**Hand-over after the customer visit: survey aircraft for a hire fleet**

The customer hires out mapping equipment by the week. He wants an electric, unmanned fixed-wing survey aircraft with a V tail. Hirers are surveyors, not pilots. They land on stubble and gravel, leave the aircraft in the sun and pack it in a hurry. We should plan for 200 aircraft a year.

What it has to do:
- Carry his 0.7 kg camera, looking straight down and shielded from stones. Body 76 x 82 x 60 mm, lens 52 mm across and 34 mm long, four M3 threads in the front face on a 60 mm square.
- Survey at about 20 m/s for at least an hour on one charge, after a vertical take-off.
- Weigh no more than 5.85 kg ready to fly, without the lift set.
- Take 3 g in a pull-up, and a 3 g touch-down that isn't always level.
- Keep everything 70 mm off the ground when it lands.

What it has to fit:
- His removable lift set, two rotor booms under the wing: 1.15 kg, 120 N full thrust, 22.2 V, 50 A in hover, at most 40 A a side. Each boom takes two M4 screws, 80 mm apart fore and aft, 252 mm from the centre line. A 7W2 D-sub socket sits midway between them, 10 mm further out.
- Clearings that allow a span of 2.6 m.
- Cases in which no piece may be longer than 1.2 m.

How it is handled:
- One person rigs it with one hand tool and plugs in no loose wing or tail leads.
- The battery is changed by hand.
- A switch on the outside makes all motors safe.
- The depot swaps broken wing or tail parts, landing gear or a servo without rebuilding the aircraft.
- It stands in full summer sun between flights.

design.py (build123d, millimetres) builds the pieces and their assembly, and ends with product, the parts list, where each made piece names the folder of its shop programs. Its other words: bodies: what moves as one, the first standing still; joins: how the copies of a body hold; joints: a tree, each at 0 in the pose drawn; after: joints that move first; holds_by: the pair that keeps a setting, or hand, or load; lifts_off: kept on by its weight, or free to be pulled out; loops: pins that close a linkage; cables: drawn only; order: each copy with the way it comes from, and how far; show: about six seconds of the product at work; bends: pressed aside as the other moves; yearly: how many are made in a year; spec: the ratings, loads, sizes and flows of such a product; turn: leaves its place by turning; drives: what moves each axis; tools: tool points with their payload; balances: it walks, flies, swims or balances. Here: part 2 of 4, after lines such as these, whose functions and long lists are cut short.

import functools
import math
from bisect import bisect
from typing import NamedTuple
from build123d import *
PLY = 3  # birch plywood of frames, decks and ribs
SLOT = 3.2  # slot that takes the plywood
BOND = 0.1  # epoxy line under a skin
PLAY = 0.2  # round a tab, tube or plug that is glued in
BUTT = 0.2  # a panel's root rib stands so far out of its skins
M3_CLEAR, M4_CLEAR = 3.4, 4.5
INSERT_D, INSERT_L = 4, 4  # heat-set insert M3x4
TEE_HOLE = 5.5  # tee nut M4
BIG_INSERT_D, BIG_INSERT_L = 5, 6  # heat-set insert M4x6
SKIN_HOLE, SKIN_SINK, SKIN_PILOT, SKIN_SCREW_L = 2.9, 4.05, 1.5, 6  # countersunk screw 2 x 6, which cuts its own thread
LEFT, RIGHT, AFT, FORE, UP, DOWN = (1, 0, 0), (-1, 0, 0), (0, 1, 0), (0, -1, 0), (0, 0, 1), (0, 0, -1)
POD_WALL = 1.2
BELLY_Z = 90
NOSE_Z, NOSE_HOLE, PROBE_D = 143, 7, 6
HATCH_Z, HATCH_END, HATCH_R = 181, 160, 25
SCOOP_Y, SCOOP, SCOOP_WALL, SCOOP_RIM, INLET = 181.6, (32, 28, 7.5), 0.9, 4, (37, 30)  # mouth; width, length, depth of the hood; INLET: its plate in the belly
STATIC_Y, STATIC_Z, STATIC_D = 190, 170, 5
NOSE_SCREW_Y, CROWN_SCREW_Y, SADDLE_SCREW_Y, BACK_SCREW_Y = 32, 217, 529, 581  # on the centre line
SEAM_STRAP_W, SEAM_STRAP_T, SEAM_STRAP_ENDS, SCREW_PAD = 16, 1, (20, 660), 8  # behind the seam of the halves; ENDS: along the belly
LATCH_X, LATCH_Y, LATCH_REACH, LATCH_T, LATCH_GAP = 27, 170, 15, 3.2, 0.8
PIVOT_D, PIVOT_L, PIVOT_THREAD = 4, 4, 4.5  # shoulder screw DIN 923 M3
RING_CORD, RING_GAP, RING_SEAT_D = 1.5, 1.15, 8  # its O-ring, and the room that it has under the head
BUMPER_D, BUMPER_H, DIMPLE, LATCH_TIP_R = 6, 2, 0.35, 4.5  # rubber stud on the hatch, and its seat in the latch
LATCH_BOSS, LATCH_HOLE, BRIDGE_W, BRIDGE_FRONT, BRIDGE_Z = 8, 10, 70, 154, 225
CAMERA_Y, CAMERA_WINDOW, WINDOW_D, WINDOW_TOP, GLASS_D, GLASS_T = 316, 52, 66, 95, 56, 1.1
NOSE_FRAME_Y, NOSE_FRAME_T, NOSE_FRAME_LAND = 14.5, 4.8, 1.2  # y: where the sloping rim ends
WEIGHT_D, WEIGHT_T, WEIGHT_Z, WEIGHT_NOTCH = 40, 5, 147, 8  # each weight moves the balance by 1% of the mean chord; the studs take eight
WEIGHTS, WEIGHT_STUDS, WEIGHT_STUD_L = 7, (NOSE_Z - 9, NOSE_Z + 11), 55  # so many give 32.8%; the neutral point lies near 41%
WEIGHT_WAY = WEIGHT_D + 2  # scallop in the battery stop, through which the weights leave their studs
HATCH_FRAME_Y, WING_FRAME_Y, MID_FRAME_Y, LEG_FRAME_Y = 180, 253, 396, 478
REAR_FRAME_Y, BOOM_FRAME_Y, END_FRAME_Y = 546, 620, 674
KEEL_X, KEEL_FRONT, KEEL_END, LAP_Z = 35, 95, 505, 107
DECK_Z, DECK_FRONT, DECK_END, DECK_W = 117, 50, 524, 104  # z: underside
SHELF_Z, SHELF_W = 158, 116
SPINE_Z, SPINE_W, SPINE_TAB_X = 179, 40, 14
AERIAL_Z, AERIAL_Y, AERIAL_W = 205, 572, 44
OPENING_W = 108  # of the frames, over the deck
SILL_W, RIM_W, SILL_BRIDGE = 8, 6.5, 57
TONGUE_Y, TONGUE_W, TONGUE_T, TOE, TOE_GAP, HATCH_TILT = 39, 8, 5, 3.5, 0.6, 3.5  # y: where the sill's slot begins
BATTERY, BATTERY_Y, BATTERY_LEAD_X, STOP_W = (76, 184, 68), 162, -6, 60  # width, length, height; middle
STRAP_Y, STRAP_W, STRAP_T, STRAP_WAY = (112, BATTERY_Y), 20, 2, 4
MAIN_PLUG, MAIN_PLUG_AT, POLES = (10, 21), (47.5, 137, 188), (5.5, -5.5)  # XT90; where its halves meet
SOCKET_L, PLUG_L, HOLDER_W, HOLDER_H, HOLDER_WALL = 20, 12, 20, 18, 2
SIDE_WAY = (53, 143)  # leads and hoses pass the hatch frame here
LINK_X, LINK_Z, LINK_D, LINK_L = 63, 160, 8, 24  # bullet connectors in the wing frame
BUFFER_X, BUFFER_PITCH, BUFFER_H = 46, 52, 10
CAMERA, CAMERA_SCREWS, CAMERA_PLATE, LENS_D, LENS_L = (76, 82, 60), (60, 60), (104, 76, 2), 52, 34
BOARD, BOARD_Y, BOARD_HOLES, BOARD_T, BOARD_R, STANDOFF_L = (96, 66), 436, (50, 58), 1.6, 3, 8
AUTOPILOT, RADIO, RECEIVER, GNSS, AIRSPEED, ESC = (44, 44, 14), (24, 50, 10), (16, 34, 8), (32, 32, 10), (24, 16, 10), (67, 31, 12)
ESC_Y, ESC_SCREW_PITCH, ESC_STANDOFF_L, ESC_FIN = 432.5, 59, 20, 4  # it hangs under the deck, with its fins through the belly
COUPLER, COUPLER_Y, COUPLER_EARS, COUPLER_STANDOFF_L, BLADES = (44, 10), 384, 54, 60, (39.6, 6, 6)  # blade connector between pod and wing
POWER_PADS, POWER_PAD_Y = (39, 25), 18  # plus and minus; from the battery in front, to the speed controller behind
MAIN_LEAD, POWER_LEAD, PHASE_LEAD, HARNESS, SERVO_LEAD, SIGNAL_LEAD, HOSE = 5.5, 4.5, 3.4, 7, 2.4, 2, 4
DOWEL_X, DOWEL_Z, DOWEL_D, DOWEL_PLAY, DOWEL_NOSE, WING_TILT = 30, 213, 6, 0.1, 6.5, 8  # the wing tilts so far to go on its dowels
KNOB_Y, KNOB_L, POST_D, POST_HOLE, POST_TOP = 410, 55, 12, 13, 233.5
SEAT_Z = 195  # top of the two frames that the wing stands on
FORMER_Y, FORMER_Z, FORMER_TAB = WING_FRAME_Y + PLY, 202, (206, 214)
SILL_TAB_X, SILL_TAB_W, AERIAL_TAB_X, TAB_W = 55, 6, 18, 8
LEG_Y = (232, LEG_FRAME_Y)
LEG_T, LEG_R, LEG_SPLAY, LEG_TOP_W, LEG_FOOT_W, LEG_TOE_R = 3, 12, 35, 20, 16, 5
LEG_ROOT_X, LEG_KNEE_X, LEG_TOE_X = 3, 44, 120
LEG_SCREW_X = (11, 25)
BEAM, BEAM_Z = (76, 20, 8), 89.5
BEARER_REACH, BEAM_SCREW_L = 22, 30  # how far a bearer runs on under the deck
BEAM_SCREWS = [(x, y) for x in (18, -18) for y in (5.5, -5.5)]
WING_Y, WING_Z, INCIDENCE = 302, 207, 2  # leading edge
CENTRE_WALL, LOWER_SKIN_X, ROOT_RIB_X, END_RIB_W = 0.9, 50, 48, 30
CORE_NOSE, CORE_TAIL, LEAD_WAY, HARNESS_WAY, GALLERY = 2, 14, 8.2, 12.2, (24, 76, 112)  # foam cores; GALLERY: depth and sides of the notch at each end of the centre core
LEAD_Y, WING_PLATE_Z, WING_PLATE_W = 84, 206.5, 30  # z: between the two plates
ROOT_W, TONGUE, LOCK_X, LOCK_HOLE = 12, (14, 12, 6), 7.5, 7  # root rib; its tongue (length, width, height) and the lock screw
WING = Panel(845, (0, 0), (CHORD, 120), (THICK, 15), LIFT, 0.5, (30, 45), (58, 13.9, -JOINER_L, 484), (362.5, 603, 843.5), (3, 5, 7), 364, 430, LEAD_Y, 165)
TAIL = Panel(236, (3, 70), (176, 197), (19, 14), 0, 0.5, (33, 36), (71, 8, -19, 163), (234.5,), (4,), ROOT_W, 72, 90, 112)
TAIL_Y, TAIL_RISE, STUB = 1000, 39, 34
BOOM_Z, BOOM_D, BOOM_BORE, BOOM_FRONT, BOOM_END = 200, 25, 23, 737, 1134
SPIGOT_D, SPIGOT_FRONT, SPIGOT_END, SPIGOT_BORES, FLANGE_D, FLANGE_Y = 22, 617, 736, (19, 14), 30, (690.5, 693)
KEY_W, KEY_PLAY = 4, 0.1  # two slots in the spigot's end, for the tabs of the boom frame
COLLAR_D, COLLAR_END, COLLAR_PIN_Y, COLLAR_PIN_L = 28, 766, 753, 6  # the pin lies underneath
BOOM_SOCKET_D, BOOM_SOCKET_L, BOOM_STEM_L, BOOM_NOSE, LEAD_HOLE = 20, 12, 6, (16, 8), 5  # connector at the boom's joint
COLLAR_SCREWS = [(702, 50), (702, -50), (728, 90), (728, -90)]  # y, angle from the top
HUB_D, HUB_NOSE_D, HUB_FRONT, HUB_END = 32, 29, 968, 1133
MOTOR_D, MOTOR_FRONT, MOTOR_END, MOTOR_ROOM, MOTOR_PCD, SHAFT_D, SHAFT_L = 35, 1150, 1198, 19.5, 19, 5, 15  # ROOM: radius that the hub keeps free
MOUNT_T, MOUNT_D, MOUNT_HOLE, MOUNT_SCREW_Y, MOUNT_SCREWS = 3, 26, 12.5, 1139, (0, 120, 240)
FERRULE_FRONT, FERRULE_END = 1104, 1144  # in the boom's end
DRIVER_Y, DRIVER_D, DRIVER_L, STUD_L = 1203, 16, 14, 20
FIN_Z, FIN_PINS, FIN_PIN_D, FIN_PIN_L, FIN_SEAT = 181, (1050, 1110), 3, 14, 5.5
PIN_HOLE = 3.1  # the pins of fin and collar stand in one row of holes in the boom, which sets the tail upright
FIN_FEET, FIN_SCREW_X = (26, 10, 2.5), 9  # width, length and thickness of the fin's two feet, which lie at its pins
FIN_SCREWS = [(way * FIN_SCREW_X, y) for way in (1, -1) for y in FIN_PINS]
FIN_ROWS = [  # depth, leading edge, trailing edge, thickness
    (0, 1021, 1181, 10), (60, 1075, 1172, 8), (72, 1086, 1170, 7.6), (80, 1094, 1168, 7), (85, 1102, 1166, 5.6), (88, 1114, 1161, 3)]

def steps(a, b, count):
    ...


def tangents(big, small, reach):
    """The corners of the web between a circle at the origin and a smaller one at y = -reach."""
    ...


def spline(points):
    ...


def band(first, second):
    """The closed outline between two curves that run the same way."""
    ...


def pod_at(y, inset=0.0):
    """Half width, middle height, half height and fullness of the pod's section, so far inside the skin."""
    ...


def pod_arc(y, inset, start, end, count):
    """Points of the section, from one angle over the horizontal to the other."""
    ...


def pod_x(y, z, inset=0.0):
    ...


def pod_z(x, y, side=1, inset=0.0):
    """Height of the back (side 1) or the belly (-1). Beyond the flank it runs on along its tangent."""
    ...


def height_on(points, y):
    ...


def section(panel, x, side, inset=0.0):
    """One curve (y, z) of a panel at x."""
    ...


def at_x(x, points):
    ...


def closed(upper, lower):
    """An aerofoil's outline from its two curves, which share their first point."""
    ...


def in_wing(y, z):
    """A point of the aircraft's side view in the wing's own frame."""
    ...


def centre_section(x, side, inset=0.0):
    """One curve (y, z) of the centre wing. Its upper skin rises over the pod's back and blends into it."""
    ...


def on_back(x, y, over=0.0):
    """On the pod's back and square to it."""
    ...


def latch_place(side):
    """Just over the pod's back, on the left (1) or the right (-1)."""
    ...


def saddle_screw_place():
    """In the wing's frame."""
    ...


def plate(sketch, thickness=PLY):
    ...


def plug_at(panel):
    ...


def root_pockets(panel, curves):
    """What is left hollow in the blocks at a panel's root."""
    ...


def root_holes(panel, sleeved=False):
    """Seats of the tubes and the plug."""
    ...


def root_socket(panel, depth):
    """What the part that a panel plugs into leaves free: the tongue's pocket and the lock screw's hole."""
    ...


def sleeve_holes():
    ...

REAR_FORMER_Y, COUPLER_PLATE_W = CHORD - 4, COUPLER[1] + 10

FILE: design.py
def make_root_rib():
    """Runs the whole length of the saddle and stands on the pod's frames."""
    top = centre_section(ROOT_RIB_X + PLY / 2, 1, CENTRE_WALL + BOND)
    front, end = in_wing(FORMER_Y - 1, WING_Z)[0], REAR_FORMER_Y + PLY / 2
    back = [(y, height_on(top, y) - 0.1) for y in steps(front, end, 24)]
    with BuildPart() as rib:
        with BuildSketch():
            with BuildLine():
                Spline(back)
                Polyline(back[-1], in_wing(WING_Y + end, SEAT_Z), in_wing(WING_FRAME_Y + 40, SEAT_Z), in_wing(FORMER_Y - 1, FORMER_Z - 2), back[0])
            make_face()
            add(sleeve_holes(), mode=Mode.SUBTRACT)
            with Locations((5, 5), (182, 6)):
                SlotOverall(50, 13, mode=Mode.SUBTRACT)
            with Locations(plug_at(WING)):
                Circle(HARNESS_WAY / 2, mode=Mode.SUBTRACT)
            with Locations(Pos(*in_wing(COUPLER_Y, SEAT_Z)) * Rot(0, 0, INCIDENCE)):
                Rectangle(COUPLER_PLATE_W + PLAY, 2 * PLY, mode=Mode.SUBTRACT)
            with Locations(Pos(*in_wing(KNOB_Y, WING_PLATE_Z)) * Rot(0, 0, INCIDENCE)):
                Rectangle(WING_PLATE_W - 8 + PLAY, PLY + SLOT, mode=Mode.SUBTRACT)
            with Locations(Pos(*in_wing(FORMER_Y - 1, sum(FORMER_TAB) / 2)) * Rot(0, 0, INCIDENCE)):
                Rectangle(SLOT + 2, FORMER_TAB[1] - FORMER_TAB[0] + PLAY, mode=Mode.SUBTRACT)
        extrude(amount=PLY / 2, both=True)
    return rib.part


def frame_outline(y, wall=POD_WALL):
    """The pod's inside over the thickness of a frame at y: x across, y up."""
    rings = [pod_arc(y + v, wall + BOND, 0, 360, 36)[:-1] for v in (-PLY / 2, PLY / 2)]
    mid = pod_at(y)[1]
    points = [min(pair, key=lambda p: math.hypot(p[0], p[2] - mid)) for pair in zip(*rings)]
    return Face(Wire([Edge.make_spline([Vector(x, z) for x, _, z in points], periodic=True)]))


def make_front_former():
    inner = ROOT_RIB_X - PLY / 2 - 0.05
    with BuildPart() as former:
        with BuildSketch():
            with Locations((0, FORMER_Z)):
                Rectangle(2 * inner, 50, align=(Align.CENTER, Align.MIN))
            with Locations((0, FORMER_TAB[0])):
                Rectangle(2 * (inner + PLY), FORMER_TAB[1] - FORMER_TAB[0], align=(Align.CENTER, Align.MIN))
            add(frame_outline(FORMER_Y, CENTRE_WALL), mode=Mode.INTERSECT)
            with Locations((DOWEL_X, DOWEL_Z), (-DOWEL_X, DOWEL_Z)):
                Circle((DOWEL_D + DOWEL_PLAY) / 2, mode=Mode.SUBTRACT)
        extrude(amount=PLY / 2, both=True)
    return former.part


def make_nut_bar():
    """Doubles the front former round the dowels."""
    with BuildPart() as bar:
        with BuildSketch():
            SlotCenterToCenter(2 * DOWEL_X, 18)
            with Locations((DOWEL_X, 0), (-DOWEL_X, 0)):
                Circle((DOWEL_D + DOWEL_PLAY) / 2, mode=Mode.SUBTRACT)
        extrude(amount=PLY / 2, both=True)
    return bar.part


def make_coupler_plate():
    """Let into the root ribs' lower edges; carries the wing's half of the coupler."""
    with BuildPart() as carrier:
        with BuildSketch():
            Rectangle(2 * ROOT_RIB_X + PLY, COUPLER_PLATE_W)
            Rectangle(COUPLER[0] + PLAY, COUPLER[1] + PLAY, mode=Mode.SUBTRACT)
        extrude(amount=PLY)
    return carrier.part


def make_saddle_cleat():
    """On the rear former; the saddle's tail is screwed down on it."""
    end, screw = REAR_FORMER_Y - PLY / 2, saddle_screw_place()
    back = [(y, height_on(centre_section(SCREW_PAD / 2, 1, CENTRE_WALL + BOND), y)) for y in (screw.position.Y - SCREW_PAD / 2, end)]
    with BuildPart() as cleat:
        with BuildSketch(Plane.YZ):
            Polygon(*back, *[(y, back[1][1] - SCREW_PAD - 1) for y, _ in back[::-1]], align=None)
        extrude(amount=SCREW_PAD / 2, both=True)
        with Locations(screw):
            Hole(SKIN_PILOT / 2, 12)
    return cleat.part


def make_rear_former():
    """Built in the wing's frame: x across, y up."""
    inner = ROOT_RIB_X - PLY / 2 - 0.05
    back = [(x, height_on(centre_section(x, 1, CENTRE_WALL + BOND), REAR_FORMER_Y + PLY / 2)) for x in steps(-inner, inner, 12)]
    with BuildPart() as former:
        with BuildSketch():
            with BuildLine():
                Spline(back)
                Polyline(back[-1], (inner, 0), (-inner, 0), back[0])
            make_face()
            with Locations((0, 13)):
                SlotOverall(60, 12, mode=Mode.SUBTRACT)
        extrude(amount=PLY / 2, both=True)
    return former.part


def make_wing_plate():
    """Two, glued face to face, carry the pod's weight from the post into the root ribs."""
    with BuildPart() as tie:
        with BuildSketch():
            Rectangle(2 * ROOT_RIB_X - PLY - 0.1, WING_PLATE_W)
            Rectangle(2 * ROOT_RIB_X + PLY, WING_PLATE_W - 8)
            Circle(POST_D / 2 - 1 + PLAY / 2, mode=Mode.SUBTRACT)
        extrude(amount=PLY / 2, both=True)
    return tie.part


def turned(profile):
    """A round piece from its half section (radius, z)."""
    with BuildPart() as piece:
        with BuildSketch(Plane.XZ):
            Polygon(*profile, align=None)
        revolve(axis=Axis.Z)
    return piece.part


def post_profile():
    """z = 0 lies on the wing plates. The foot stands on the spine, round the tee nut's barrel, so that the knob clamps nothing across air."""
    r, recess, top, foot = POST_D / 2, TEE_HOLE / 2 + 1, POST_TOP - WING_PLATE_Z - PLY, SPINE_Z - WING_PLATE_Z
    return [(recess, foot), (r - 1.3, foot), (r - 1, foot + 0.3), (r - 1, 0), (r, 0), (r, top - 0.3), (r - 0.3, top), (M4_CLEAR / 2, top), (M4_CLEAR / 2, foot + 2.5), (recess, foot + 2.5)]


def make_wing_post():
    return turned(post_profile())


def dowel_profile():
    """z forward from the front former's face. The long taper lets the wing tilt on and off."""
    r = DOWEL_D / 2
    return [(0, -2 * PLY), (r - 0.3, -2 * PLY), (r, 0.3 - 2 * PLY), (r, 2), (r - 1.2, DOWEL_NOSE), (0, DOWEL_NOSE)]


def make_wing_dowel():
    return turned(dowel_profile())


# ================================================================ skeleton of the pod
def make_nose_frame():
    """Holds the pitot probe and the studs of the trim weights. Its rim slopes with the nose, ahead of a square land; z runs forward."""
    with BuildPart() as frame:
        for forward in steps(0, NOSE_FRAME_T, 3):
            with BuildSketch(Plane.XY.offset(forward)):
                with BuildLine():
                    Spline([(x, z) for x, _, z in pod_arc(NOSE_FRAME_Y - forward, POD_WALL + BOND, 0, 360, 36)[:-1]], periodic=True)
                make_face()
        loft()
        extrude(frame.faces().sort_by(Axis.Z)[0], amount=NOSE_FRAME_LAND)
        with Locations((0, NOSE_Z, NOSE_FRAME_T)):
            Hole((PROBE_D + PLAY) / 2)
        with Locations(*[(0, z) for z in WEIGHT_STUDS]):
            Hole(BIG_INSERT_D / 2)
    return frame.part


def make_trim_weight():
    """Slides on two studs; the notch clears the pitot hose."""
    with BuildPart() as weight:
        with BuildSketch():
            Circle(WEIGHT_D / 2)
            with Locations((-WEIGHT_D / 2, NOSE_Z - WEIGHT_Z)):
                SlotCenterToCenter(WEIGHT_D, WEIGHT_NOTCH, mode=Mode.SUBTRACT)
            with Locations(*[(0, z - WEIGHT_Z) for z in WEIGHT_STUDS]):
                Circle(WEIGHT_T / 2, mode=Mode.SUBTRACT)
        extrude(amount=WEIGHT_T)
    return weight.part


SEAM_STRAPS = {"Chin": (-1, SEAM_STRAP_ENDS[0], HATCH_FRAME_Y - PLY / 2), "Belly": (-1, LEG_FRAME_Y + BEAM[1] / 2 + 2, SEAM_STRAP_ENDS[1]),  # back (1) or belly (-1), from y, to y
               "Crown": (1, HATCH_FRAME_Y + PLY / 2, WING_FRAME_Y - PLY / 2), "Back": (1, REAR_FRAME_Y + PLY / 2, END_FRAME_Y - PLY / 2)}
STRAP_DEPTHS = (POD_WALL + BOND, POD_WALL + BOND + SEAM_STRAP_T)


def strap_chord(side, front, end):
    return [Vector(0, y, pod_z(0, y, side, sum(STRAP_DEPTHS) / 2)) for y in (front + 0.3, end - 0.3)]


def strap_place(name):
    """In the middle of the strap's chord; z points out of the pod."""
    a, b = strap_chord(*SEAM_STRAPS[name])
    return Location(Plane((a + b) / 2, x_dir=LEFT, z_dir=Vector(LEFT).cross(b - a) * SEAM_STRAPS[name][0]))


def strap_curve(name, x, depth):
    """Along the strap and a little beyond its ends, in its own frame, so deep under the pod's outside."""
    side, front, end = SEAM_STRAPS[name]
    return [(strap_place(name).inverse() * Pos(x, y, pod_z(x, y, side, depth))).position for y in steps(front - 5, end + 5, 30)]


def strap_screws(name):
    """In the strap's own frame."""
    return [strap_place(name).inverse() * on_back(0, y) for y in {"Crown": [CROWN_SCREW_Y], "Back": [BACK_SCREW_Y]}.get(name, [])]


def seam_strap(name):
    """Both halves of the pod lap on it."""
    a, b = strap_chord(*SEAM_STRAPS[name])
    with BuildPart() as strap:
        add(Solid.make_loft([band(*(strap_curve(name, x, depth) for depth in STRAP_DEPTHS)) for x in steps(-SEAM_STRAP_W / 2 - 1, SEAM_STRAP_W / 2 + 1, 4)]))
        Box(SEAM_STRAP_W, (b - a).length, 100, mode=Mode.INTERSECT)
        for screw in strap_screws(name):
            with Locations(screw):
                Hole(SKIN_HOLE / 2, 5)
    return strap.part


def make_chin_strap():
    return seam_strap("Chin")


def make_belly_strap():
    return seam_strap("Belly")


def make_crown_strap():
    return seam_strap("Crown")


def make_back_strap():
    return seam_strap("Back")


def make_screw_pad():
    """Glued under a strap, for the screw in the seam."""
    with BuildPart() as pad:
        Cylinder(SCREW_PAD / 2, SKIN_SCREW_L - 1.5, align=(Align.CENTER, Align.CENTER, Align.MAX))
        Hole(SKIN_PILOT / 2)
    return pad.part


def strap_notch(y, side):
    """Where a seam strap passes the frame at y."""
    floor = min(side * pod_z(SEAM_STRAP_W / 2, y + v, side, STRAP_DEPTHS[1] + BOND) for v in (-PLY / 2, PLY / 2))
    with BuildSketch() as notch:
        with Locations((0, side * (floor + 5))):
            Rectangle(SEAM_STRAP_W + PLAY, 10)
    return notch.sketch


def belly_layer(outer, inner):
    """Round the scoop, between two depths under the pod's outside."""
    return Solid.make_loft([band(pod_arc(y, outer, -40, -140, 10), pod_arc(y, inner, -40, -140, 10)) for y in steps(SCOOP_Y - 5, SCOOP_Y + INLET[1] + 2 * SCOOP_RIM, 4)])


def scoop_hood(inset):
    width, length, depth = SCOOP
    with BuildPart() as hood:
        for angle in steps(0, 72, 4):
            share = math.cos(math.radians(angle))
            with BuildSketch(Plane.XZ.offset(-SCOOP_Y - (length - inset) * math.sin(math.radians(angle)))):
                with Locations((0, pod_z(width / 2, SCOOP_Y, -1))):
                    Ellipse((width / 2 - inset) * (0.3 + 0.7 * share), depth * share - inset)
        loft()
    return hood.part


def make_scoop():
    """Rams air through the belly; it passes the keels, battery and electrics, and leaves by the slots in the flanks. Its rim is glued inside the skin."""
    back = POD_WALL + BOND + SCOOP_WALL
    with BuildPart() as rim:
        add(belly_layer(POD_WALL + BOND, back))
        with Locations((0, SCOOP_Y, BELLY_Z)):
            Box(INLET[0] + 2 * SCOOP_RIM, INLET[1] + SCOOP_RIM, 30, align=(Align.CENTER, Align.MIN, Align.CENTER), mode=Mode.INTERSECT)
    with BuildPart() as cover:
        add(belly_layer(0, back - SCOOP_WALL / 2))
        with BuildSketch(Plane.XY.offset(BELLY_Z)):
            with Locations((0, SCOOP_Y)):
                RectangleRounded(*INLET, 2, align=(Align.CENTER, Align.MIN))
        extrude(amount=15, both=True, mode=Mode.INTERSECT)
    with BuildPart() as scoop:
        add(scoop_hood(0))
        add(belly_layer(SCOOP_WALL, 12), mode=Mode.SUBTRACT)
        add([cover.part, rim.part])
        add(scoop_hood(SCOOP_WALL), mode=Mode.SUBTRACT)
    return scoop.part


def static_profile():
    """z outward from the flank. Its flange is glued inside the skin; the nipple takes silicone hose 4 x 2."""
    r, seat = STATIC_D / 2, -POD_WALL - PLAY
    return [(0.75, -8), (1.5, -8), (1.5, seat - 1), (r + 2, seat - 1), (r + 2, seat), (r, seat), (r, 0), (r - 0.3, 0.3), (0.75, 0.3)]


def make_static_port():
    return turned(static_profile())


def make_window_frame():
    """Lies in the belly and holds the glass under the camera's lens."""
    stations = steps(CAMERA_Y - WINDOW_D / 2 - 5, CAMERA_Y + WINDOW_D / 2 + 5, 4)
    room = Solid.make_loft([Wire([a := spline(pod_arc(y, POD_WALL + BOND, 180, 360, 18)), Edge.make_line(a @ 1, a @ 0)]) for y in stations])
    with BuildPart() as frame:
        with Locations((0, CAMERA_Y, WINDOW_TOP)):
            Cylinder(WINDOW_D / 2, WINDOW_TOP - BELLY_Z, align=(Align.CENTER, Align.CENTER, Align.MAX))
        add(room, mode=Mode.INTERSECT)
        with Locations((0, CAMERA_Y, WINDOW_TOP)):
            CounterBoreHole(CAMERA_WINDOW / 2, GLASS_D / 2 + PLAY, GLASS_T + BOND)
    return frame.part


def main_frame(y, top, width=OPENING_W):
    """A ring that laps over the keels. The deck lies on the floor of its opening."""
    with BuildSketch() as frame:
        add(frame_outline(y))
        with BuildSketch(mode=Mode.SUBTRACT) as opening:
            with Locations((0, DECK_Z)):
                Rectangle(width, top - DECK_Z, align=(Align.CENTER, Align.MIN))
            fillet(opening.vertices().group_by(Axis.Y)[-1], 14 if top < SEAT_Z else 5)
        with Locations((KEEL_X, LAP_Z), (-KEEL_X, LAP_Z)):
            Rectangle(SLOT, 30, align=(Align.CENTER, Align.MAX), mode=Mode.SUBTRACT)
    return frame.sketch


def make_hatch_frame():
    with BuildPart() as frame:
        with BuildSketch():
            add(main_frame(HATCH_FRAME_Y, BRIDGE_Z - 3, BATTERY[0] + 6))
            with Locations(*[(way * SIDE_WAY[0], SIDE_WAY[1]) for way in (1, -1)]):
                SlotOverall(26, 12, rotation=90, mode=Mode.SUBTRACT)
            with Locations(*[(way * SILL_TAB_X, HATCH_Z - PLY / 2) for way in (1, -1)]):
                Rectangle(SILL_TAB_W + PLAY, SLOT, mode=Mode.SUBTRACT)
        extrude(amount=PLY / 2, both=True)
    return frame.part


def make_wing_frame():
    with BuildPart() as frame:
        with BuildSketch():
            add(main_frame(WING_FRAME_Y, FORMER_Z))
            with Locations((DOWEL_X, DOWEL_Z), (-DOWEL_X, DOWEL_Z)):
                Circle((DOWEL_D + DOWEL_PLAY) / 2, mode=Mode.SUBTRACT)
            with Locations(*[(LINK_X, LINK_Z + pole) for pole in POLES]):
                Circle((LINK_D + PLAY) / 2, mode=Mode.SUBTRACT)
        extrude(amount=PLY / 2, both=True)
    return frame.part


def seat_frame(y):
    """A frame under the wing, notched for the shelf and the spine."""
    with BuildSketch() as frame:
        add(main_frame(y, SPINE_Z))
        with Locations((0, SEAT_Z)):
            Rectangle(200, 60, align=(Align.CENTER, Align.MIN), mode=Mode.SUBTRACT)
        with Locations((0, SHELF_Z + PLY / 2)):
            Rectangle(SHELF_W + PLAY, SLOT, mode=Mode.SUBTRACT)
        with Locations((0, SPINE_Z + PLY)):
            Rectangle(SPINE_W + PLAY, PLY + 1, align=(Align.CENTER, Align.MAX), mode=Mode.SUBTRACT)
    return frame.sketch


def make_mid_frame():
    return plate(seat_frame(MID_FRAME_Y))


def make_leg_frame():
    with BuildPart() as frame:
        with BuildSketch():
            add(seat_frame(LEG_FRAME_Y))
            with Locations((0, BEAM_Z + BEAM[2])):
                Rectangle(BEAM[0] + PLAY, 20, align=(Align.CENTER, Align.MAX), mode=Mode.SUBTRACT)
            with Locations((0, DECK_Z)):
                Rectangle(2 * KEEL_X - SLOT, 30, align=(Align.CENTER, Align.MAX), mode=Mode.SUBTRACT)  # the bearer closes the ring
        extrude(amount=PLY / 2, both=True)
    return frame.part


def make_rear_frame():
    with BuildPart() as frame:
        with BuildSketch():
            add(frame_outline(REAR_FRAME_Y))
            add(strap_notch(REAR_FRAME_Y, -1), mode=Mode.SUBTRACT)
            with Locations((0, 152)):
                RectangleRounded(88, 40, 16, mode=Mode.SUBTRACT)
            with Locations((0, 193)):
                SlotOverall(76, 13, mode=Mode.SUBTRACT)
            with Locations(*[(way * x, z + PLY / 2) for way in (1, -1) for x, z in ((SPINE_TAB_X, SPINE_Z), (AERIAL_TAB_X, AERIAL_Z))]):
                Rectangle(TAB_W + PLAY, SLOT, mode=Mode.SUBTRACT)
            with Locations((0, AERIAL_Z + PLY)):
                Rectangle(AERIAL_W + 6, GNSS[2] + 2, align=(Align.CENTER, Align.MIN), mode=Mode.SUBTRACT)  # the satellite receiver slides in here
        extrude(amount=PLY / 2, both=True)
    return frame.part


def boom_frame(y):
    with BuildSketch() as frame:
        add(frame_outline(y))
        with Locations((0, BOOM_Z)):
            Circle((SPIGOT_D + PLAY) / 2, mode=Mode.SUBTRACT)
    return frame.sketch


def make_boom_frame():
    """Two tabs enter the spigot's slots: they clock it, and stop it."""
    with BuildPart() as frame:
        with BuildSketch():
            add(boom_frame(BOOM_FRAME_Y))
            with Locations(*[(way * (SPIGOT_BORES[0] / 2 + 2), BOOM_Z) for way in (1, -1)]):
                Rectangle(4, KEY_W - KEY_PLAY)
            add([strap_notch(BOOM_FRAME_Y, side) for side in (1, -1)], mode=Mode.SUBTRACT)
            with Locations(*[(way * AERIAL_TAB_X, AERIAL_Z + PLY / 2) for way in (1, -1)]):
                Rectangle(TAB_W + PLAY, SLOT, mode=Mode.SUBTRACT)
        extrude(amount=PLY / 2, both=True)
    return frame.part


def make_end_frame():
    return plate(boom_frame(END_FRAME_Y))


LAPPED_FRAMES = (HATCH_FRAME_Y, WING_FRAME_Y, MID_FRAME_Y, LEG_FRAME_Y)


def make_keel():
    """x aft, y up."""
    belly = [(y, pod_z(KEEL_X + PLY / 2, y, -1, POD_WALL + BOND)) for y in steps(KEEL_FRONT, KEEL_END, 16)]
    with BuildPart() as keel:
        with BuildSketch():
            with BuildLine():
                Spline(belly)
                Polyline(belly[-1], (KEEL_END, DECK_Z), (KEEL_FRONT, DECK_Z), belly[0])
            make_face()
            with Locations(*[(y, LAP_Z) for y in LAPPED_FRAMES]):
                Rectangle(SLOT, 20, align=(Align.CENTER, Align.MIN), mode=Mode.SUBTRACT)
            with Locations(*[(y, BEAM_Z + BEAM[2]) for y in LEG_Y]):
                Rectangle(BEAM[1] + PLAY, 20, align=(Align.CENTER, Align.MAX), mode=Mode.SUBTRACT)
            with Locations(*[(y, DECK_Z) for y in STRAP_Y]):
                Rectangle(STRAP_W + 1, 2 * STRAP_WAY, mode=Mode.SUBTRACT)
            with Locations((SCOOP_Y + INLET[1] / 2, LAP_Z - 1)):
                SlotOverall(20, 9, mode=Mode.SUBTRACT)  # cooling air
            with Locations((BOARD_Y + POWER_PAD_Y, DECK_Z)):
                Circle(8, mode=Mode.SUBTRACT)  # the speed controller's lead
        extrude(amount=PLY / 2, both=True)
    return keel.part


BUFFERS = [(x, CAMERA_Y + y) for x in (BUFFER_X, -BUFFER_X) for y in (-BUFFER_PITCH / 2, BUFFER_PITCH / 2)]
BOARD_SCREWS = [(a * BOARD_HOLES[0] / 2, BOARD_Y + b * BOARD_HOLES[1] / 2) for a in (1, -1) for b in (1, -1)]
STOP_Y = [BATTERY_Y + way * (BATTERY[1] / 2 + PLY / 2 + 0.3) for way in (-1, 1)]
STRAP_X = BATTERY[0] / 2 + STRAP_T / 2
ESC_SCREWS = [(0, ESC_Y + way * ESC_SCREW_PITCH / 2) for way in (-1, 1)]
COUPLER_SCREWS = [(way * COUPLER_EARS / 2, COUPLER_Y) for way in (1, -1)]
DECK_SCREWS = [(x, leg + y) for leg in LEG_Y for x, y in BEAM_SCREWS]
SUNK_D = 9  # countersink for ISO 10642 M4


def make_deck():
    """Carries battery, camera, power board and speed controller. The straps are threaded through its front window."""
    nose = [(min(pod_x(y, DECK_Z, POD_WALL + 0.6), BATTERY[0] / 2 + 2.8), y) for y in steps(DECK_FRONT, DECK_FRONT + 60, 6)]
    side = [*nose, (nose[-1][0], WING_FRAME_Y - 40), (DECK_W / 2, WING_FRAME_Y - 20), (DECK_W / 2, LEG_FRAME_Y + 8), (BATTERY[0] / 2, DECK_END)]
    with BuildPart() as deck:
        with BuildSketch():
            Polygon(*side, *[(-x, y) for x, y in side[::-1]], align=None)
            with Locations(*[(way * (STRAP_X + 4), y) for way in (1, -1) for y in STRAP_Y]):
                Rectangle(8 + STRAP_T + 0.6, STRAP_W + 1, mode=Mode.SUBTRACT)
            with Locations(*[(0, y) for y in STOP_Y]):
                Rectangle(STOP_W - 10 + PLAY, SLOT, mode=Mode.SUBTRACT)
            with Locations((0, CAMERA_Y)):
                Circle(WINDOW_D / 2 + 1, mode=Mode.SUBTRACT)
            with Locations(*BUFFERS):
                Circle(M4_CLEAR / 2, mode=Mode.SUBTRACT)
            with Locations(*BOARD_SCREWS, *ESC_SCREWS, *COUPLER_SCREWS):
                Circle(M3_CLEAR / 2, mode=Mode.SUBTRACT)
            for y, length in ((sum(STRAP_Y) / 2, 76), (BOARD_Y, 42)):
                with Locations((0, y)):
                    RectangleRounded(48, length, 8, mode=Mode.SUBTRACT)
            with Locations((sum(POWER_PADS) / 2 - 5, BOARD_Y + POWER_PAD_Y)):
                SlotOverall(30, POWER_LEAD + 2.5, mode=Mode.SUBTRACT)
        extrude(amount=PLY)
        with Locations(*[(x, y, PLY) for x, y in DECK_SCREWS]):
            CounterSinkHole(M4_CLEAR / 2, SUNK_D / 2, counter_sink_angle=90)
    return deck.part


def make_battery_stop():
    """Its scallop lets the trim weights, and a socket for their nuts, pass when the pack is out."""
    with BuildPart() as stop:
        with BuildSketch():
            Rectangle(STOP_W, 10, align=(Align.CENTER, Align.MIN))
            Rectangle(STOP_W - 10, PLY, align=(Align.CENTER, Align.MAX))
            with Locations((0, WEIGHT_Z - DECK_TOP)):
                Circle(WEIGHT_WAY / 2, mode=Mode.SUBTRACT)
        extrude(amount=PLY / 2, both=True)
    return stop.part


def make_shelf():
    """Carries autopilot, radios and the motor switch."""
    with BuildPart() as shelf:
        with BuildSketch():
            with Locations((0, (MID_FRAME_Y + LEG_FRAME_Y) / 2)):
                RectangleRounded(SHELF_W, LEG_FRAME_Y - MID_FRAME_Y + PLY + 4, 2)
            with Locations((0, MID_FRAME_Y + 10.5), (0, LEG_FRAME_Y - 10.5)):
                SlotOverall(96, 12, mode=Mode.SUBTRACT)  # for the power board's leads, and a driver on its screws
        extrude(amount=PLY)
    return shelf.part


def make_spine():
    """Ties the frames under the wing, and carries the nut of the wing's screw."""
    front, end = MID_FRAME_Y - 4, REAR_FRAME_Y - PLY / 2
    with BuildPart() as spine:
        with BuildSketch():
            with Locations((0, front)):
                Rectangle(SPINE_W, end - front, align=(Align.CENTER, Align.MIN))
            with Locations((SPINE_TAB_X, REAR_FRAME_Y), (-SPINE_TAB_X, REAR_FRAME_Y)):
                Rectangle(TAB_W, PLY)
            with Locations((0, KNOB_Y)):
                Circle(TEE_HOLE / 2, mode=Mode.SUBTRACT)
            with Locations((0, 512)):
                RectangleRounded(24, 40, 8, mode=Mode.SUBTRACT)
        extrude(amount=PLY)
    return spine.part


def make_aerial_shelf():
    with BuildPart() as shelf:
        with BuildSketch():
            with Locations((0, (REAR_FRAME_Y + BOOM_FRAME_Y) / 2)):
                Rectangle(AERIAL_W, BOOM_FRAME_Y - REAR_FRAME_Y - PLY)
                with Locations((AERIAL_TAB_X, 0), (-AERIAL_TAB_X, 0)):
                    Rectangle(TAB_W, BOOM_FRAME_Y - REAR_FRAME_Y + PLY)
            with Locations((0, BOOM_FRAME_Y)):
                RectangleRounded(26, 56, 6, mode=Mode.SUBTRACT)
        extrude(amount=PLY)
    return shelf.part


def horseshoe(z, end, width):
    """A rim inside the nose whose top is at z, open toward the rear."""
    start = next(y for y in steps(15, 60, 450) if pod_x(y, z, POD_WALL + BOND) > 0)
    edge = [(pod_x(y, z, POD_WALL + BOND), y) for y in [start + (end - start) * u * u for u in steps(0, 1, 12)[1:]]]
    inner = [(max(pod_x(y, z, POD_WALL) - width, BATTERY[0] / 2 + 0.7), y) for y in steps(SILL_BRIDGE + 9, end, 6)]
    with BuildSketch() as rim:
        with BuildLine():
            Spline([(-x, y) for x, y in edge[::-1]] + [(0, start)] + edge)
            Polyline(edge[-1], *inner[::-1], (25, SILL_BRIDGE), (-25, SILL_BRIDGE), *[(-x, y) for x, y in inner], (-edge[-1][0], end))
        make_face()
    return rim.sketch


def make_sill():
    """The hatch lies on it."""
    with BuildPart() as sill:
        with BuildSketch():
            add(horseshoe(HATCH_Z, HATCH_FRAME_Y - PLY / 2, SILL_W))
            with Locations((SILL_TAB_X, HATCH_FRAME_Y + PLY / 2), (-SILL_TAB_X, HATCH_FRAME_Y + PLY / 2)):
                Rectangle(SILL_TAB_W, PLY, align=(Align.CENTER, Align.MAX))
            with Locations((SILL_TAB_X + 1, HATCH_FRAME_Y - PLY / 2), (-SILL_TAB_X - 1, HATCH_FRAME_Y - PLY / 2)):
                Rectangle(SILL_TAB_W + 6, 10, align=(Align.CENTER, Align.MAX))
            with Locations((0, TONGUE_Y - PLAY)):
                Rectangle(TONGUE_W + 3 * PLAY, TONGUE_T + TOE + 1, align=(Align.CENTER, Align.MIN), mode=Mode.SUBTRACT)
        extrude(amount=PLY)
    return sill.part


def make_hatch_rim():
    with BuildPart() as rim:
        with BuildSketch():
            add(horseshoe(HATCH_Z + PLY, HATCH_END - HATCH_R, RIM_W))
            with Locations((0, TONGUE_Y + TONGUE_T + BOND)):
                Rectangle(TONGUE_W + PLAY, TONGUE_Y, align=(Align.CENTER, Align.MAX), mode=Mode.SUBTRACT)
        extrude(amount=PLY)
    return rim.part


def make_hatch_tongue():
    """Its toe hooks forward under the sill. The hatch can only draw it back once the unlatched rear edge is lifted over the pod's skin."""
    nose = [(y, pod_z(TONGUE_W / 2, y, 1, POD_WALL + BOND)) for y in (NOSE_SCREW_Y - 2, NOSE_SCREW_Y + 4)]
    rear, toe, top = TONGUE_Y + TONGUE_T, TONGUE_Y - TOE - PLAY, HATCH_Z - PLY - TOE_GAP
    with BuildPart() as tongue:
        with BuildSketch(Plane.YZ):
            Polygon((nose[0][0], HATCH_Z), (TONGUE_Y, HATCH_Z), (TONGUE_Y, top), (toe + 1, top), (toe, top - 1), (toe, top - 4), (rear - 2, top - 4), (rear, top - 2),
                    (rear, nose[1][1]), *nose[::-1], align=None)
        extrude(amount=TONGUE_W / 2, both=True)
        with Locations(on_back(0, NOSE_SCREW_Y)):
            Hole(SKIN_PILOT / 2, SKIN_SCREW_L + 0.8)
    return tongue.part


def make_socket_holder():
    """Glued under the sill and to the hatch frame. The battery's plug stands free over it, clear of pack and skin."""
    x, y, _ = MAIN_PLUG_AT
    with BuildPart() as holder:
        with BuildSketch(Plane.XY.offset(HATCH_Z - PLY)) as plan:
            front = y - MAIN_PLUG[1] / 2 - 2 * HOLDER_WALL
            with Locations((x - MAIN_PLUG[0] / 2 - HOLDER_WALL, front)):
                Rectangle(HOLDER_W, HATCH_FRAME_Y - PLY / 2 - front, align=Align.MIN)
            chamfer(plan.vertices().group_by(Axis.Y)[0].sort_by(Axis.X)[-1], 2 * HOLDER_WALL)
            with Locations((x, y)):
                Rectangle(MAIN_PLUG[0] + PLAY, MAIN_PLUG[1] + PLAY, mode=Mode.SUBTRACT)
        extrude(amount=-HOLDER_H)
    return holder.part

def make_latch_bridge():
    """Seats the hatch's rear edge, and carries the latches on two bosses that stand through the skin."""
    room = Solid.make_loft([Wire([a := spline(pod_arc(y, POD_WALL + BOND, 0, 180, 18)), Edge.make_line(a @ 1, a @ 0)]) for y in steps(BRIDGE_FRONT - 5, HATCH_FRAME_Y + 5, 4)])
    with BuildPart() as bridge:
        with Locations((0, BRIDGE_FRONT, BRIDGE_Z)):
            Box(BRIDGE_W, HATCH_FRAME_Y - PLY / 2 - BRIDGE_FRONT, 20, align=(Align.CENTER, Align.MIN, Align.MIN))
        add(room, mode=Mode.INTERSECT)
        with Locations(latch_place(1), latch_place(-1)):
            Cylinder(LATCH_BOSS / 2, 4, align=(Align.CENTER, Align.CENTER, Align.MAX))
            Hole(INSERT_D / 2, 6)
    return bridge.part


def make_latch():
    """A turn button that reaches over the hatch's rear edge, braked by an O-ring under its screw's head. Its tip snaps over a rubber stud, which presses the hatch down."""
    with BuildPart() as latch:
        with BuildSketch():
            Circle(5.5)
            with Locations((0, -LATCH_REACH)):
                Circle(LATCH_TIP_R)
            Polygon(*tangents(5.5, LATCH_TIP_R, LATCH_REACH), align=None)
        extrude(amount=LATCH_T)
        chamfer(latch.faces().sort_by(Axis.Z)[-1].edges(), 0.8)
        with Locations((0, 0, LATCH_T)):
            CounterBoreHole((PIVOT_D + PLAY) / 2, RING_SEAT_D / 2, LATCH_T + RING_GAP - PIVOT_L)
        with Locations((0, -LATCH_REACH)):
            Cone(BUMPER_D / 2 + 0.5, BUMPER_D / 2 - 0.4, DIMPLE, align=(Align.CENTER, Align.CENTER, Align.MIN), mode=Mode.SUBTRACT)
    return latch.part


def pitot_profile():
    """z forward from the pod's nose. The nipple takes silicone hose 4 x 2."""
    return [(1, -19), (1.5, -19), (1.5, -15), (PROBE_D / 2 - 0.3, -15), (PROBE_D / 2, -14.7), (PROBE_D / 2, 0), (4.5, 0), (4.5, 0.8), (3.2, 2), (3.2, 6), (2, 9), (1.25, 9), (1.25, -8), (1, -8.15)]


def make_pitot_probe():
    return turned(pitot_profile())


LEG_Z = BEAM_Z - LEG_T / 2
LEG_HEEL_X = LEG_KNEE_X + (LEG_Z - LEG_T / 2) * math.tan(math.radians(LEG_SPLAY))


def make_leg():
    radius = LEG_R + LEG_T / 2
    bend = radius * (1 - math.sin(math.radians(LEG_SPLAY)))
    with BuildPart() as leg:
        with BuildSketch(Plane.XZ):
            with BuildLine():
                FilletPolyline((LEG_ROOT_X, LEG_Z), (LEG_KNEE_X, LEG_Z), (LEG_HEEL_X, LEG_T / 2), (LEG_TOE_X, LEG_T / 2), radius=radius)
            trace(line_width=LEG_T)
        extrude(amount=LEG_TOP_W, both=True)
        with BuildSketch(Plane.YZ):
            side = [(LEG_FOOT_W / 2, -1), (LEG_FOOT_W / 2, LEG_T / 2 + bend), (LEG_TOP_W / 2, LEG_Z - bend), (LEG_TOP_W / 2, BEAM_Z + 1)]
            Polygon(*side, *[(-y, z) for y, z in side[::-1]], align=None)
        extrude(amount=LEG_TOE_X, mode=Mode.INTERSECT)
        fillet(leg.edges().filter_by(Axis.Z).group_by(Axis.X)[-1], LEG_TOE_R)
        with Locations(*[(x, 0, BEAM_Z) for x in LEG_SCREW_X]):
            Hole(M4_CLEAR / 2, LEG_T + 1)
    return leg.part


def make_leg_beam():
    with BuildPart() as beam:
        Box(*BEAM, align=(Align.CENTER, Align.CENTER, Align.MIN))
        with Locations(*[(way * x, 0) for x in LEG_SCREW_X for way in (1, -1)], *BEAM_SCREWS):
            Hole(2)  # M4
    return beam.part


def bearer_section():
    """y along the aircraft and z up, from the middle of the beam's top."""
    half, high = BEAM[1] / 2, DECK_Z - BEAM_Z - BEAM[2]
    return [(-half, 0), (half, 0), (half + BEARER_REACH, high - PLY), (half + BEARER_REACH, high), (-half, high)]


BEARER_L = 2 * KEEL_X - PLY - 2 * BOND


def make_leg_bearer():
    """A gusset between the keels. Four screws draw deck, bearer and beam together, and clamp both keels between deck and beam."""
    with BuildPart() as bearer:
        with BuildSketch(Plane.YZ):
            Polygon(*bearer_section(), align=None)
        extrude(amount=BEARER_L / 2, both=True)
        with Locations(*BEAM_SCREWS):
            Hole(M4_CLEAR / 2)
    return bearer.part


CAMERA_HOLES = [(a * CAMERA_SCREWS[0] / 2, b * CAMERA_SCREWS[1] / 2) for a in (1, -1) for b in (1, -1)]


def make_camera_plate():
    with BuildPart() as mount:
        with BuildSketch():
            RectangleRounded(*CAMERA_PLATE[:2], 6)
            Circle(LENS_D / 2 + 1, mode=Mode.SUBTRACT)
            with Locations(*[(x, y - CAMERA_Y) for x, y in BUFFERS]):
                Circle(M4_CLEAR / 2, mode=Mode.SUBTRACT)
            with Locations(*CAMERA_HOLES):
                Circle(M3_CLEAR / 2, mode=Mode.SUBTRACT)
        extrude(amount=CAMERA_PLATE[2])
    return mount.part


def make_power_board():
    with BuildPart() as board:
        with BuildSketch():
            RectangleRounded(*BOARD, BOARD_R)
            with GridLocations(*BOARD_HOLES, 2, 2):
                Circle(1.6, mode=Mode.SUBTRACT)
            with Locations(*[(x, way * POWER_PAD_Y) for x in POWER_PADS for way in (1, -1)]):
                Circle(2.2, mode=Mode.SUBTRACT)  # the power leads are soldered through these
        extrude(amount=BOARD_T)
    return board.part


# ================================================================ boom, hub and drive: round pieces have z aft, at the aircraft's y
def radial(z, angle, radius):
    """On a round piece's side, at an angle from the top, with its own z outward."""
    return Pos(0, 0, z) * Rot(0, 0, angle) * Rot(90, 0, 0) * Pos(0, 0, radius)


def spigot_profile():
    r, (a, b), (wide, narrow) = SPIGOT_D / 2, FLANGE_Y, (d / 2 for d in SPIGOT_BORES)
    fit = r - 0.025  # slides in the collar
    return [(wide, SPIGOT_FRONT), (r - 0.5, SPIGOT_FRONT), (r, SPIGOT_FRONT + 0.5), (r, a), (FLANGE_D / 2, a), (FLANGE_D / 2, b), (fit, b), (fit, SPIGOT_END - 1), (fit - 1, SPIGOT_END),
            (narrow, SPIGOT_END), (narrow, a - 2 + (wide - narrow) * math.tan(math.radians(31))), (wide, a - 2)]


def make_spigot():
    """Glued into the last two frames; the boom's collar slides over it."""
    with BuildPart() as spigot:
        add(turned(spigot_profile()))
        with Locations((0, 0, BOOM_FRAME_Y + PLY / 2)):
            Box(2 * SPIGOT_D, KEY_W, 10, align=(Align.CENTER, Align.CENTER, Align.MAX), mode=Mode.SUBTRACT)
        with Locations(*[radial(y, angle, SPIGOT_D / 2) for y, angle in COLLAR_SCREWS]):
            Hole(1.5, 6)  # M3
    return spigot.part


def collar_profile():
    r, front, seat = COLLAR_D / 2, FLANGE_Y[1], BOOM_D / 2 + PLAY / 2
    return [(SPIGOT_D / 2 + 0.5, front), (r - 0.3, front), (r, front + 0.3), (r, COLLAR_END - 10), (r - 0.6, COLLAR_END), (seat, COLLAR_END), (seat, BOOM_FRONT), (SPIGOT_D / 2, BOOM_FRONT), (SPIGOT_D / 2, front + 0.5)]


def make_collar():
    with BuildPart() as collar:
        add(turned(collar_profile()))
        with Locations(*[radial(y, angle, COLLAR_D / 2) for y, angle in COLLAR_SCREWS]):
            Hole(1.6, 5)
        with Locations(radial(COLLAR_PIN_Y, 180, COLLAR_D / 2)):
            Hole(PIN_HOLE / 2, 5)
    return collar.part


ALONG_BOOM = Pos(0, 0, BOOM_Z) * Rot(-90, 0, 0)
TAIL_PLACE = Pos(0, TAIL_Y, BOOM_Z) * Rot(0, -TAIL_RISE, 0) * Pos(STUB, 0, 0)


def make_hub():
    """Glued on the boom. It carries the V panels on two stubs and the fin on a rail. Its round body ends ahead of the motor and the stubs run on beside it, but the hub neither holds nor touches it."""
    face, r = -BUTT, HUB_D / 2
    curves = [section(TAIL, 0, side) for side in (1, -1)]
    with BuildPart() as stub:
        add(Solid.make_loft([closed(*(at_x(x, section(TAIL, x, side)) for side in (1, -1))) for x in (8 - STUB, face)], ruled=True))
    with BuildPart() as seats:
        with BuildSketch(Plane.YZ):
            add(root_pockets(TAIL, curves))
        extrude(amount=MOTOR_ROOM + 2 - STUB)
        with BuildSketch(Plane.YZ):
            add(root_holes(TAIL))
        extrude(amount=8 - STUB)
        add(root_socket(TAIL, TONGUE[0] + 1))
    with BuildPart() as hub:
        add(turned([(0, HUB_FRONT), (HUB_NOSE_D / 2, HUB_FRONT), (r, TAIL_Y), (r, HUB_END), (0, HUB_END)]).moved(ALONG_BOOM))
        add([stub.part.moved(TAIL_PLACE), stub.part.moved(TAIL_PLACE).mirror(Plane.YZ)])
        with BuildSketch(Plane.XY.offset(FIN_Z)):
            add(Face(closed(*([(z * FIN_ROWS[0][3] / TAIL.thick[0], FIN_ROWS[0][1] + (y - c[0][0]) * (FIN_ROWS[0][2] - FIN_ROWS[0][1]) / (c[-1][0] - c[0][0])) for y, z in c] for c in curves))))
        extrude(amount=6, dir=(0, 0, 1))
        with Locations(*[(0, y, FIN_Z) for y in FIN_PINS]):
            Box(*FIN_FEET[:2], 10, align=(Align.CENTER, Align.CENTER, Align.MIN))  # pads for the fin's feet
        boom, end = (BOOM_D + PLAY) / 2, MOTOR_END
        bore = [(boom + 0.5, HUB_FRONT), (boom, HUB_FRONT + 0.5), (boom, HUB_END), (MOTOR_ROOM, HUB_END), (MOTOR_ROOM, end)]
        add(turned([(0, HUB_FRONT), *bore, (0, end)]).moved(ALONG_BOOM), mode=Mode.SUBTRACT)
        add([seats.part.moved(TAIL_PLACE), seats.part.moved(TAIL_PLACE).mirror(Plane.YZ)], mode=Mode.SUBTRACT)
        with Locations(*[(0, y, FIN_Z) for y in FIN_PINS]):
            Hole(PIN_HOLE / 2, FIN_PIN_L)
        with Locations(*[(x, y, FIN_Z) for x, y in FIN_SCREWS]):
            Hole(INSERT_D / 2, INSERT_L + 1)
    return hub.part


def ferrule_profile():
    shank, fit, (wide, narrow) = (BOOM_BORE - PLAY) / 2, MOUNT_D / 2 - 0.025, (d / 2 for d in SPIGOT_BORES)
    return [(wide, FERRULE_FRONT), (shank - 0.5, FERRULE_FRONT), (shank, FERRULE_FRONT + 0.5), (shank, BOOM_END), (fit, BOOM_END), (fit, FERRULE_END - 0.3), (fit - 0.3, FERRULE_END),
            (narrow, FERRULE_END), (narrow, BOOM_END - 4 + (wide - narrow) * math.tan(math.radians(31))), (wide, BOOM_END - 4)]


def make_boom_ferrule():
    """Glued and pinned in the boom's end; the motor mount is screwed on it."""
    with BuildPart() as ferrule:
        add(turned(ferrule_profile()))
        with Locations(*[radial(MOUNT_SCREW_Y, angle, MOUNT_D / 2) for angle in MOUNT_SCREWS]):
            Hole(1.5, 8)  # M3
        with Locations(radial(FIN_PINS[1], 180, BOOM_BORE / 2)):
            Hole(PIN_HOLE / 2, 4)
    return ferrule.part


def mount_profile():
    r, bore, floor = HUB_D / 2, MOUNT_D / 2, MOTOR_FRONT - MOUNT_T
    return [(bore + 0.5, BOOM_END), (r - 0.3, BOOM_END), (r, BOOM_END + 0.3), (r, MOTOR_FRONT - 0.5), (r - 0.5, MOTOR_FRONT), (MOUNT_HOLE / 2, MOTOR_FRONT), (MOUNT_HOLE / 2, floor),
            (bore - 0.5, floor), (bore - 0.5, FERRULE_END), (bore, FERRULE_END), (bore, BOOM_END + 0.5)]


MOTOR_SCREWS = [(MOTOR_PCD / 2 * math.cos(math.radians(a)), MOTOR_PCD / 2 * math.sin(math.radians(a))) for a in (45, 135, 225, 315)]


def make_motor_mount():
    with BuildPart() as mount:
        add(turned(mount_profile()))
        with Locations(*[(x, y, MOTOR_FRONT) for x, y in MOTOR_SCREWS]):
            Hole(1.6, MOUNT_T)
        with Locations(*[radial(MOUNT_SCREW_Y, angle, HUB_D / 2) for angle in MOUNT_SCREWS]):
            Hole(1.6, 5)
    return mount.part


PROP_Y, SET_SCREW_Y, SHAFT_FLAT = DRIVER_Y + DRIVER_L, DRIVER_Y + 5, SHAFT_D / 2 - 0.5
DRIVER_BORE = MOTOR_END + SHAFT_L - DRIVER_Y + 1


def driver_profile():
    r, end = DRIVER_D / 2, PROP_Y + STUD_L
    return [(SHAFT_D / 2, DRIVER_Y), (r - 0.5, DRIVER_Y), (r, DRIVER_Y + 0.5), (r, PROP_Y), (3, PROP_Y), (3, end - 0.7), (2.3, end), (0, end), (0, DRIVER_Y + DRIVER_BORE), (SHAFT_D / 2, DRIVER_Y + DRIVER_BORE)]


def make_propeller_driver():
    """Held on the motor shaft's flat by a set screw; its stud is M6."""
    with BuildPart() as driver:
        add(turned(driver_profile()))
        with Locations(radial(SET_SCREW_Y, 0, DRIVER_D / 2)):
            Hole(1.5, DRIVER_D / 2 - 1)  # M3
    return driver.part


# ================================================================ bought pieces
ON_TOP, BELOW = (Align.CENTER, Align.CENTER, Align.MIN), (Align.CENTER, Align.CENTER, Align.MAX)


def tube(d, bore, length):
    """Along z, about its middle."""
    with BuildPart() as piece:
        Cylinder(d / 2, length)
        if bore:
            Hole(bore / 2)
    return piece.part


def button_screw(d, length):
    """ISO 7380."""
    head, high, key = {3: (5.7, 1.65, 2), 4: (7.6, 2.2, 2.5)}[d]
    with BuildPart() as screw:
        with BuildSketch(Plane.XZ):
            with BuildLine():
                Polyline((key * 0.62, high), (0, high), (0, -length), (d / 2 - 0.3, -length), (d / 2, 0.3 - length), (d / 2, 0), (head / 2, 0), (head / 2, 0.3))
                RadiusArc((head / 2, 0.3), (key * 0.62, high), -head * 0.55)
            make_face()
        revolve(axis=Axis.Z)
        with BuildSketch(Plane.XY.offset(high)):
            RegularPolygon(key / 2, 6, major_radius=False)
        extrude(amount=-high * 0.65, mode=Mode.SUBTRACT)
    return screw.part


def make_latch_screw():
    """DIN 923; its shoulder is tightened on the insert at z = 0."""
    head, top, r = 3.5, PIVOT_L + 1.8, PIVOT_D / 2
    with BuildPart() as screw:
        add(turned([(0, -PIVOT_THREAD), (1.2, -PIVOT_THREAD), (1.5, 0.3 - PIVOT_THREAD), (1.5, 0), (r, 0), (r, PIVOT_L), (head, PIVOT_L), (head, top - 0.4), (head - 0.4, top), (0, top)]))
        with Locations((0, 0, top)):
            Box(2 * head, 0.8, 0.9, align=BELOW, mode=Mode.SUBTRACT)
    return screw.part


def make_latch_ring():
    with BuildPart() as piece:
        Torus((PIVOT_D + RING_CORD) / 2, RING_CORD / 2)
    return piece.part


def make_cover_screw():
    with BuildPart() as screw:
        add(turned([(0, -6.5), (0.2, -6.5), (1.1, -4.7), (1.1, 0), (2.1, 0), (2.1, 1.05), (1.4, 1.8), (0, 1.8)]))
        with Locations((0, 0, 1.8)):
            Box(2, 0.5, 1.6, mode=Mode.SUBTRACT)
            Box(0.5, 2, 1.6, mode=Mode.SUBTRACT)
    return screw.part


def make_skin_screw():
    with BuildPart() as screw:
        add(turned([(0, -SKIN_SCREW_L), (0.1, -SKIN_SCREW_L), (1, 2.4 - SKIN_SCREW_L), (1, -1), (2, 0), (0, 0)]))
        Box(2, 0.5, 1.2, mode=Mode.SUBTRACT)
        Box(0.5, 2, 1.2, mode=Mode.SUBTRACT)
    return screw.part


def make_beam_screw():
    """ISO 10642 M4."""
    with BuildPart() as screw:
        add(turned([(0, -BEAM_SCREW_L), (1.5, -BEAM_SCREW_L), (2, 0.5 - BEAM_SCREW_L), (2, -2.48), (4.48, 0), (0, 0)]))
        with BuildSketch():
            RegularPolygon(1.25, 6, major_radius=False)
        extrude(amount=-1.5, mode=Mode.SUBTRACT)
    return screw.part


def make_latch_bumper():
    """Its sticky face is z = 0."""
    return turned([(0, -BUMPER_H), (BUMPER_D / 2 - 0.5, -BUMPER_H), (BUMPER_D / 2, 0), (0, 0)])


def make_weight_stud():
    return turned([(0, -WEIGHT_STUD_L), (1.5, -WEIGHT_STUD_L), (2, 0.5 - WEIGHT_STUD_L), (2, 0), (0, 0)])


def make_board_nut():
    """ISO 4032 M3."""
    with BuildPart() as nut:
        with BuildSketch():
            RegularPolygon(2.75, 6, major_radius=False)
        extrude(amount=2.4)
        Hole(1.5)
    return nut.part


def hex_standoff(length):
    """Male-female, M3, 5.5 across flats."""
    with BuildPart() as standoff:
        Cylinder(3.245, length, align=ON_TOP)
        chamfer(standoff.edges().filter_by(GeomType.CIRCLE), 0.44)
        with BuildSketch():
            RegularPolygon(2.75, 6, major_radius=False, rotation=30)
        extrude(amount=length, mode=Mode.INTERSECT)
        with Locations((0, 0, length)):
            Cylinder(1.5, 6, align=BELOW, mode=Mode.SUBTRACT)
        add(turned([(0, -6), (1.2, -6), (1.5, -5.7), (1.5, -0.75), (1.175, -0.75), (1.175, 0), (0, 0)]))
    return standoff.part


def make_power_link():
    """Socket and plug in their sleeves, along z."""
    r, end = LINK_D / 2, LINK_L / 2
    return turned([(0, -end), (r - 1, -end), (r - 0.4, 2 - end), (r - 0.4, -4), (r, -4), (r, end - 2), (r - 1, end), (0, end)])


def make_cable_bush():
    """Guards the leads from the edge of the spigot's bore; its flange lies on z = 0."""
    r = SPIGOT_BORES[0] / 2 - 0.05
    with BuildPart() as bush:
        add(turned([(r - 1.4, -1.5), (r + 1.3, -1.5), (r + 1.3, 0), (r, 0), (r, 6), (r - 1.4, 6)]))
        fillet(bush.edges().group_by(Axis.Z)[0], 1)
    return bush.part


def make_set_screw():
    with BuildPart() as screw:
        Cylinder(1.5, 5, align=BELOW)
        with BuildSketch():
            RegularPolygon(0.75, 6, major_radius=False)
        extrude(amount=-2, mode=Mode.SUBTRACT)
    return screw.part


def lock_nut(d):
    """ISO 10511."""
    flats, body, high = {4: (7, 3.2, 5), 6: (10, 5.2, 7)}[d]
    with BuildPart() as nut:
        with BuildSketch():
            RegularPolygon(flats / 2, 6, major_radius=False)
        extrude(amount=body)
        Cylinder(flats * 0.46, high, align=ON_TOP)
        Hole(d / 2)
    return nut.part


def ring(d, bore, high):
    with BuildPart() as piece:
        Cylinder(d / 2, high, align=ON_TOP)
        Hole(bore / 2)
    return piece.part


def dowel_pin(length):
    """ISO 2338."""
    with BuildPart() as pin:
        Cylinder(FIN_PIN_D / 2, length, align=ON_TOP)
        chamfer(pin.edges().filter_by(GeomType.CIRCLE), 0.3)
    return pin.part


def make_boom():
    """Bought cut and drilled: one row of holes for the pins, and one hole for each tail lead."""
    with BuildPart() as boom:
        with Locations((0, 0, BOOM_FRONT)):
            add(ring(BOOM_D, BOOM_BORE, BOOM_END - BOOM_FRONT))
        with Locations(*[radial(y, 180, BOOM_D / 2) for y in (COLLAR_PIN_Y, *FIN_PINS)]):
            Hole(PIN_HOLE / 2, 3)
        with Locations(*[radial(TAIL_Y + TAIL.plug_y, way * (90 - TAIL_RISE), BOOM_D / 2) for way in (1, -1)]):
            Hole(LEAD_HOLE / 2, 3)
    return boom.part


BOOM_PLUG_Y = SPIGOT_END + BOOM_SOCKET_L


def make_boom_socket():
    """Its stem is glued in the spigot. It mates as the collar slides home."""
    stem, r, (nose, deep) = (SPIGOT_BORES[1] - PLAY) / 2, BOOM_SOCKET_D / 2, BOOM_NOSE
    with BuildPart() as socket:
        add(turned([(0, SPIGOT_END - BOOM_STEM_L), (stem, SPIGOT_END - BOOM_STEM_L), (stem, SPIGOT_END), (r, SPIGOT_END), (r, BOOM_PLUG_Y), (nose / 2 + 0.8, BOOM_PLUG_Y),
                    (nose / 2, BOOM_PLUG_Y - 0.8), (nose / 2, BOOM_PLUG_Y - deep), (0, BOOM_PLUG_Y - deep)]))
        with Locations(radial(BOOM_PLUG_Y - deep, 0, nose / 2)):
            Box(2, deep - 1, 2, align=(Align.CENTER, Align.MIN, Align.CENTER))  # key
    return socket.part


def make_boom_plug():
    r, (nose, deep), end = (BOOM_BORE - PLAY) / 2, BOOM_NOSE, BOOM_PLUG_Y + BOOM_SOCKET_L
    with BuildPart() as plug:
        add(turned([(0, BOOM_PLUG_Y - deep + 0.5), (nose / 2 - 0.6, BOOM_PLUG_Y - deep + 0.5), (nose / 2 - PLAY / 2, BOOM_PLUG_Y - deep + 1), (nose / 2 - PLAY / 2, BOOM_PLUG_Y + PLAY),
                    (r, BOOM_PLUG_Y + PLAY), (r, end), (0, end)]))
        with Locations(radial(BOOM_PLUG_Y - deep, 0, nose / 2)):
            Box(2 + PLAY, deep, 2 + PLAY, align=(Align.CENTER, Align.MIN, Align.CENTER), mode=Mode.SUBTRACT)
        with Locations(radial(COLLAR_PIN_Y, 180, r)):
            Hole(PIN_HOLE / 2, 4)
    return plug.part


def heat_insert(d, length):
    with BuildPart() as insert:
        Cylinder((d + 1) / 2, length, align=BELOW)
        Hole(d / 2)
    return insert.part


def thumb_screw(length):
    """Knurled, low form, M4."""
    with BuildPart() as screw:
        Cylinder(8, 3.5, align=ON_TOP)
        chamfer(screw.edges().filter_by(GeomType.CIRCLE), 0.4)
        with PolarLocations(8.2, 24):
            Cylinder(0.5, 3.5, align=ON_TOP, mode=Mode.SUBTRACT)
        Cylinder(2, length, align=BELOW)
    return screw.part


def make_tee_nut():
    """Its prongs aren't drawn"""
    return turned([(2, -4.9), (2.65, -4.9), (2.65, 0), (7.5, 0), (7.5, 1.1), (2, 1.1)])


def make_buffer():
    return turned([(0, -10), (2, -10), (2, 0), (5, 0), (5, 1), (4.4, BUFFER_H / 2), (5, BUFFER_H - 1), (5, BUFFER_H), (2, BUFFER_H), (2, BUFFER_H + 10), (0, BUFFER_H + 10)])
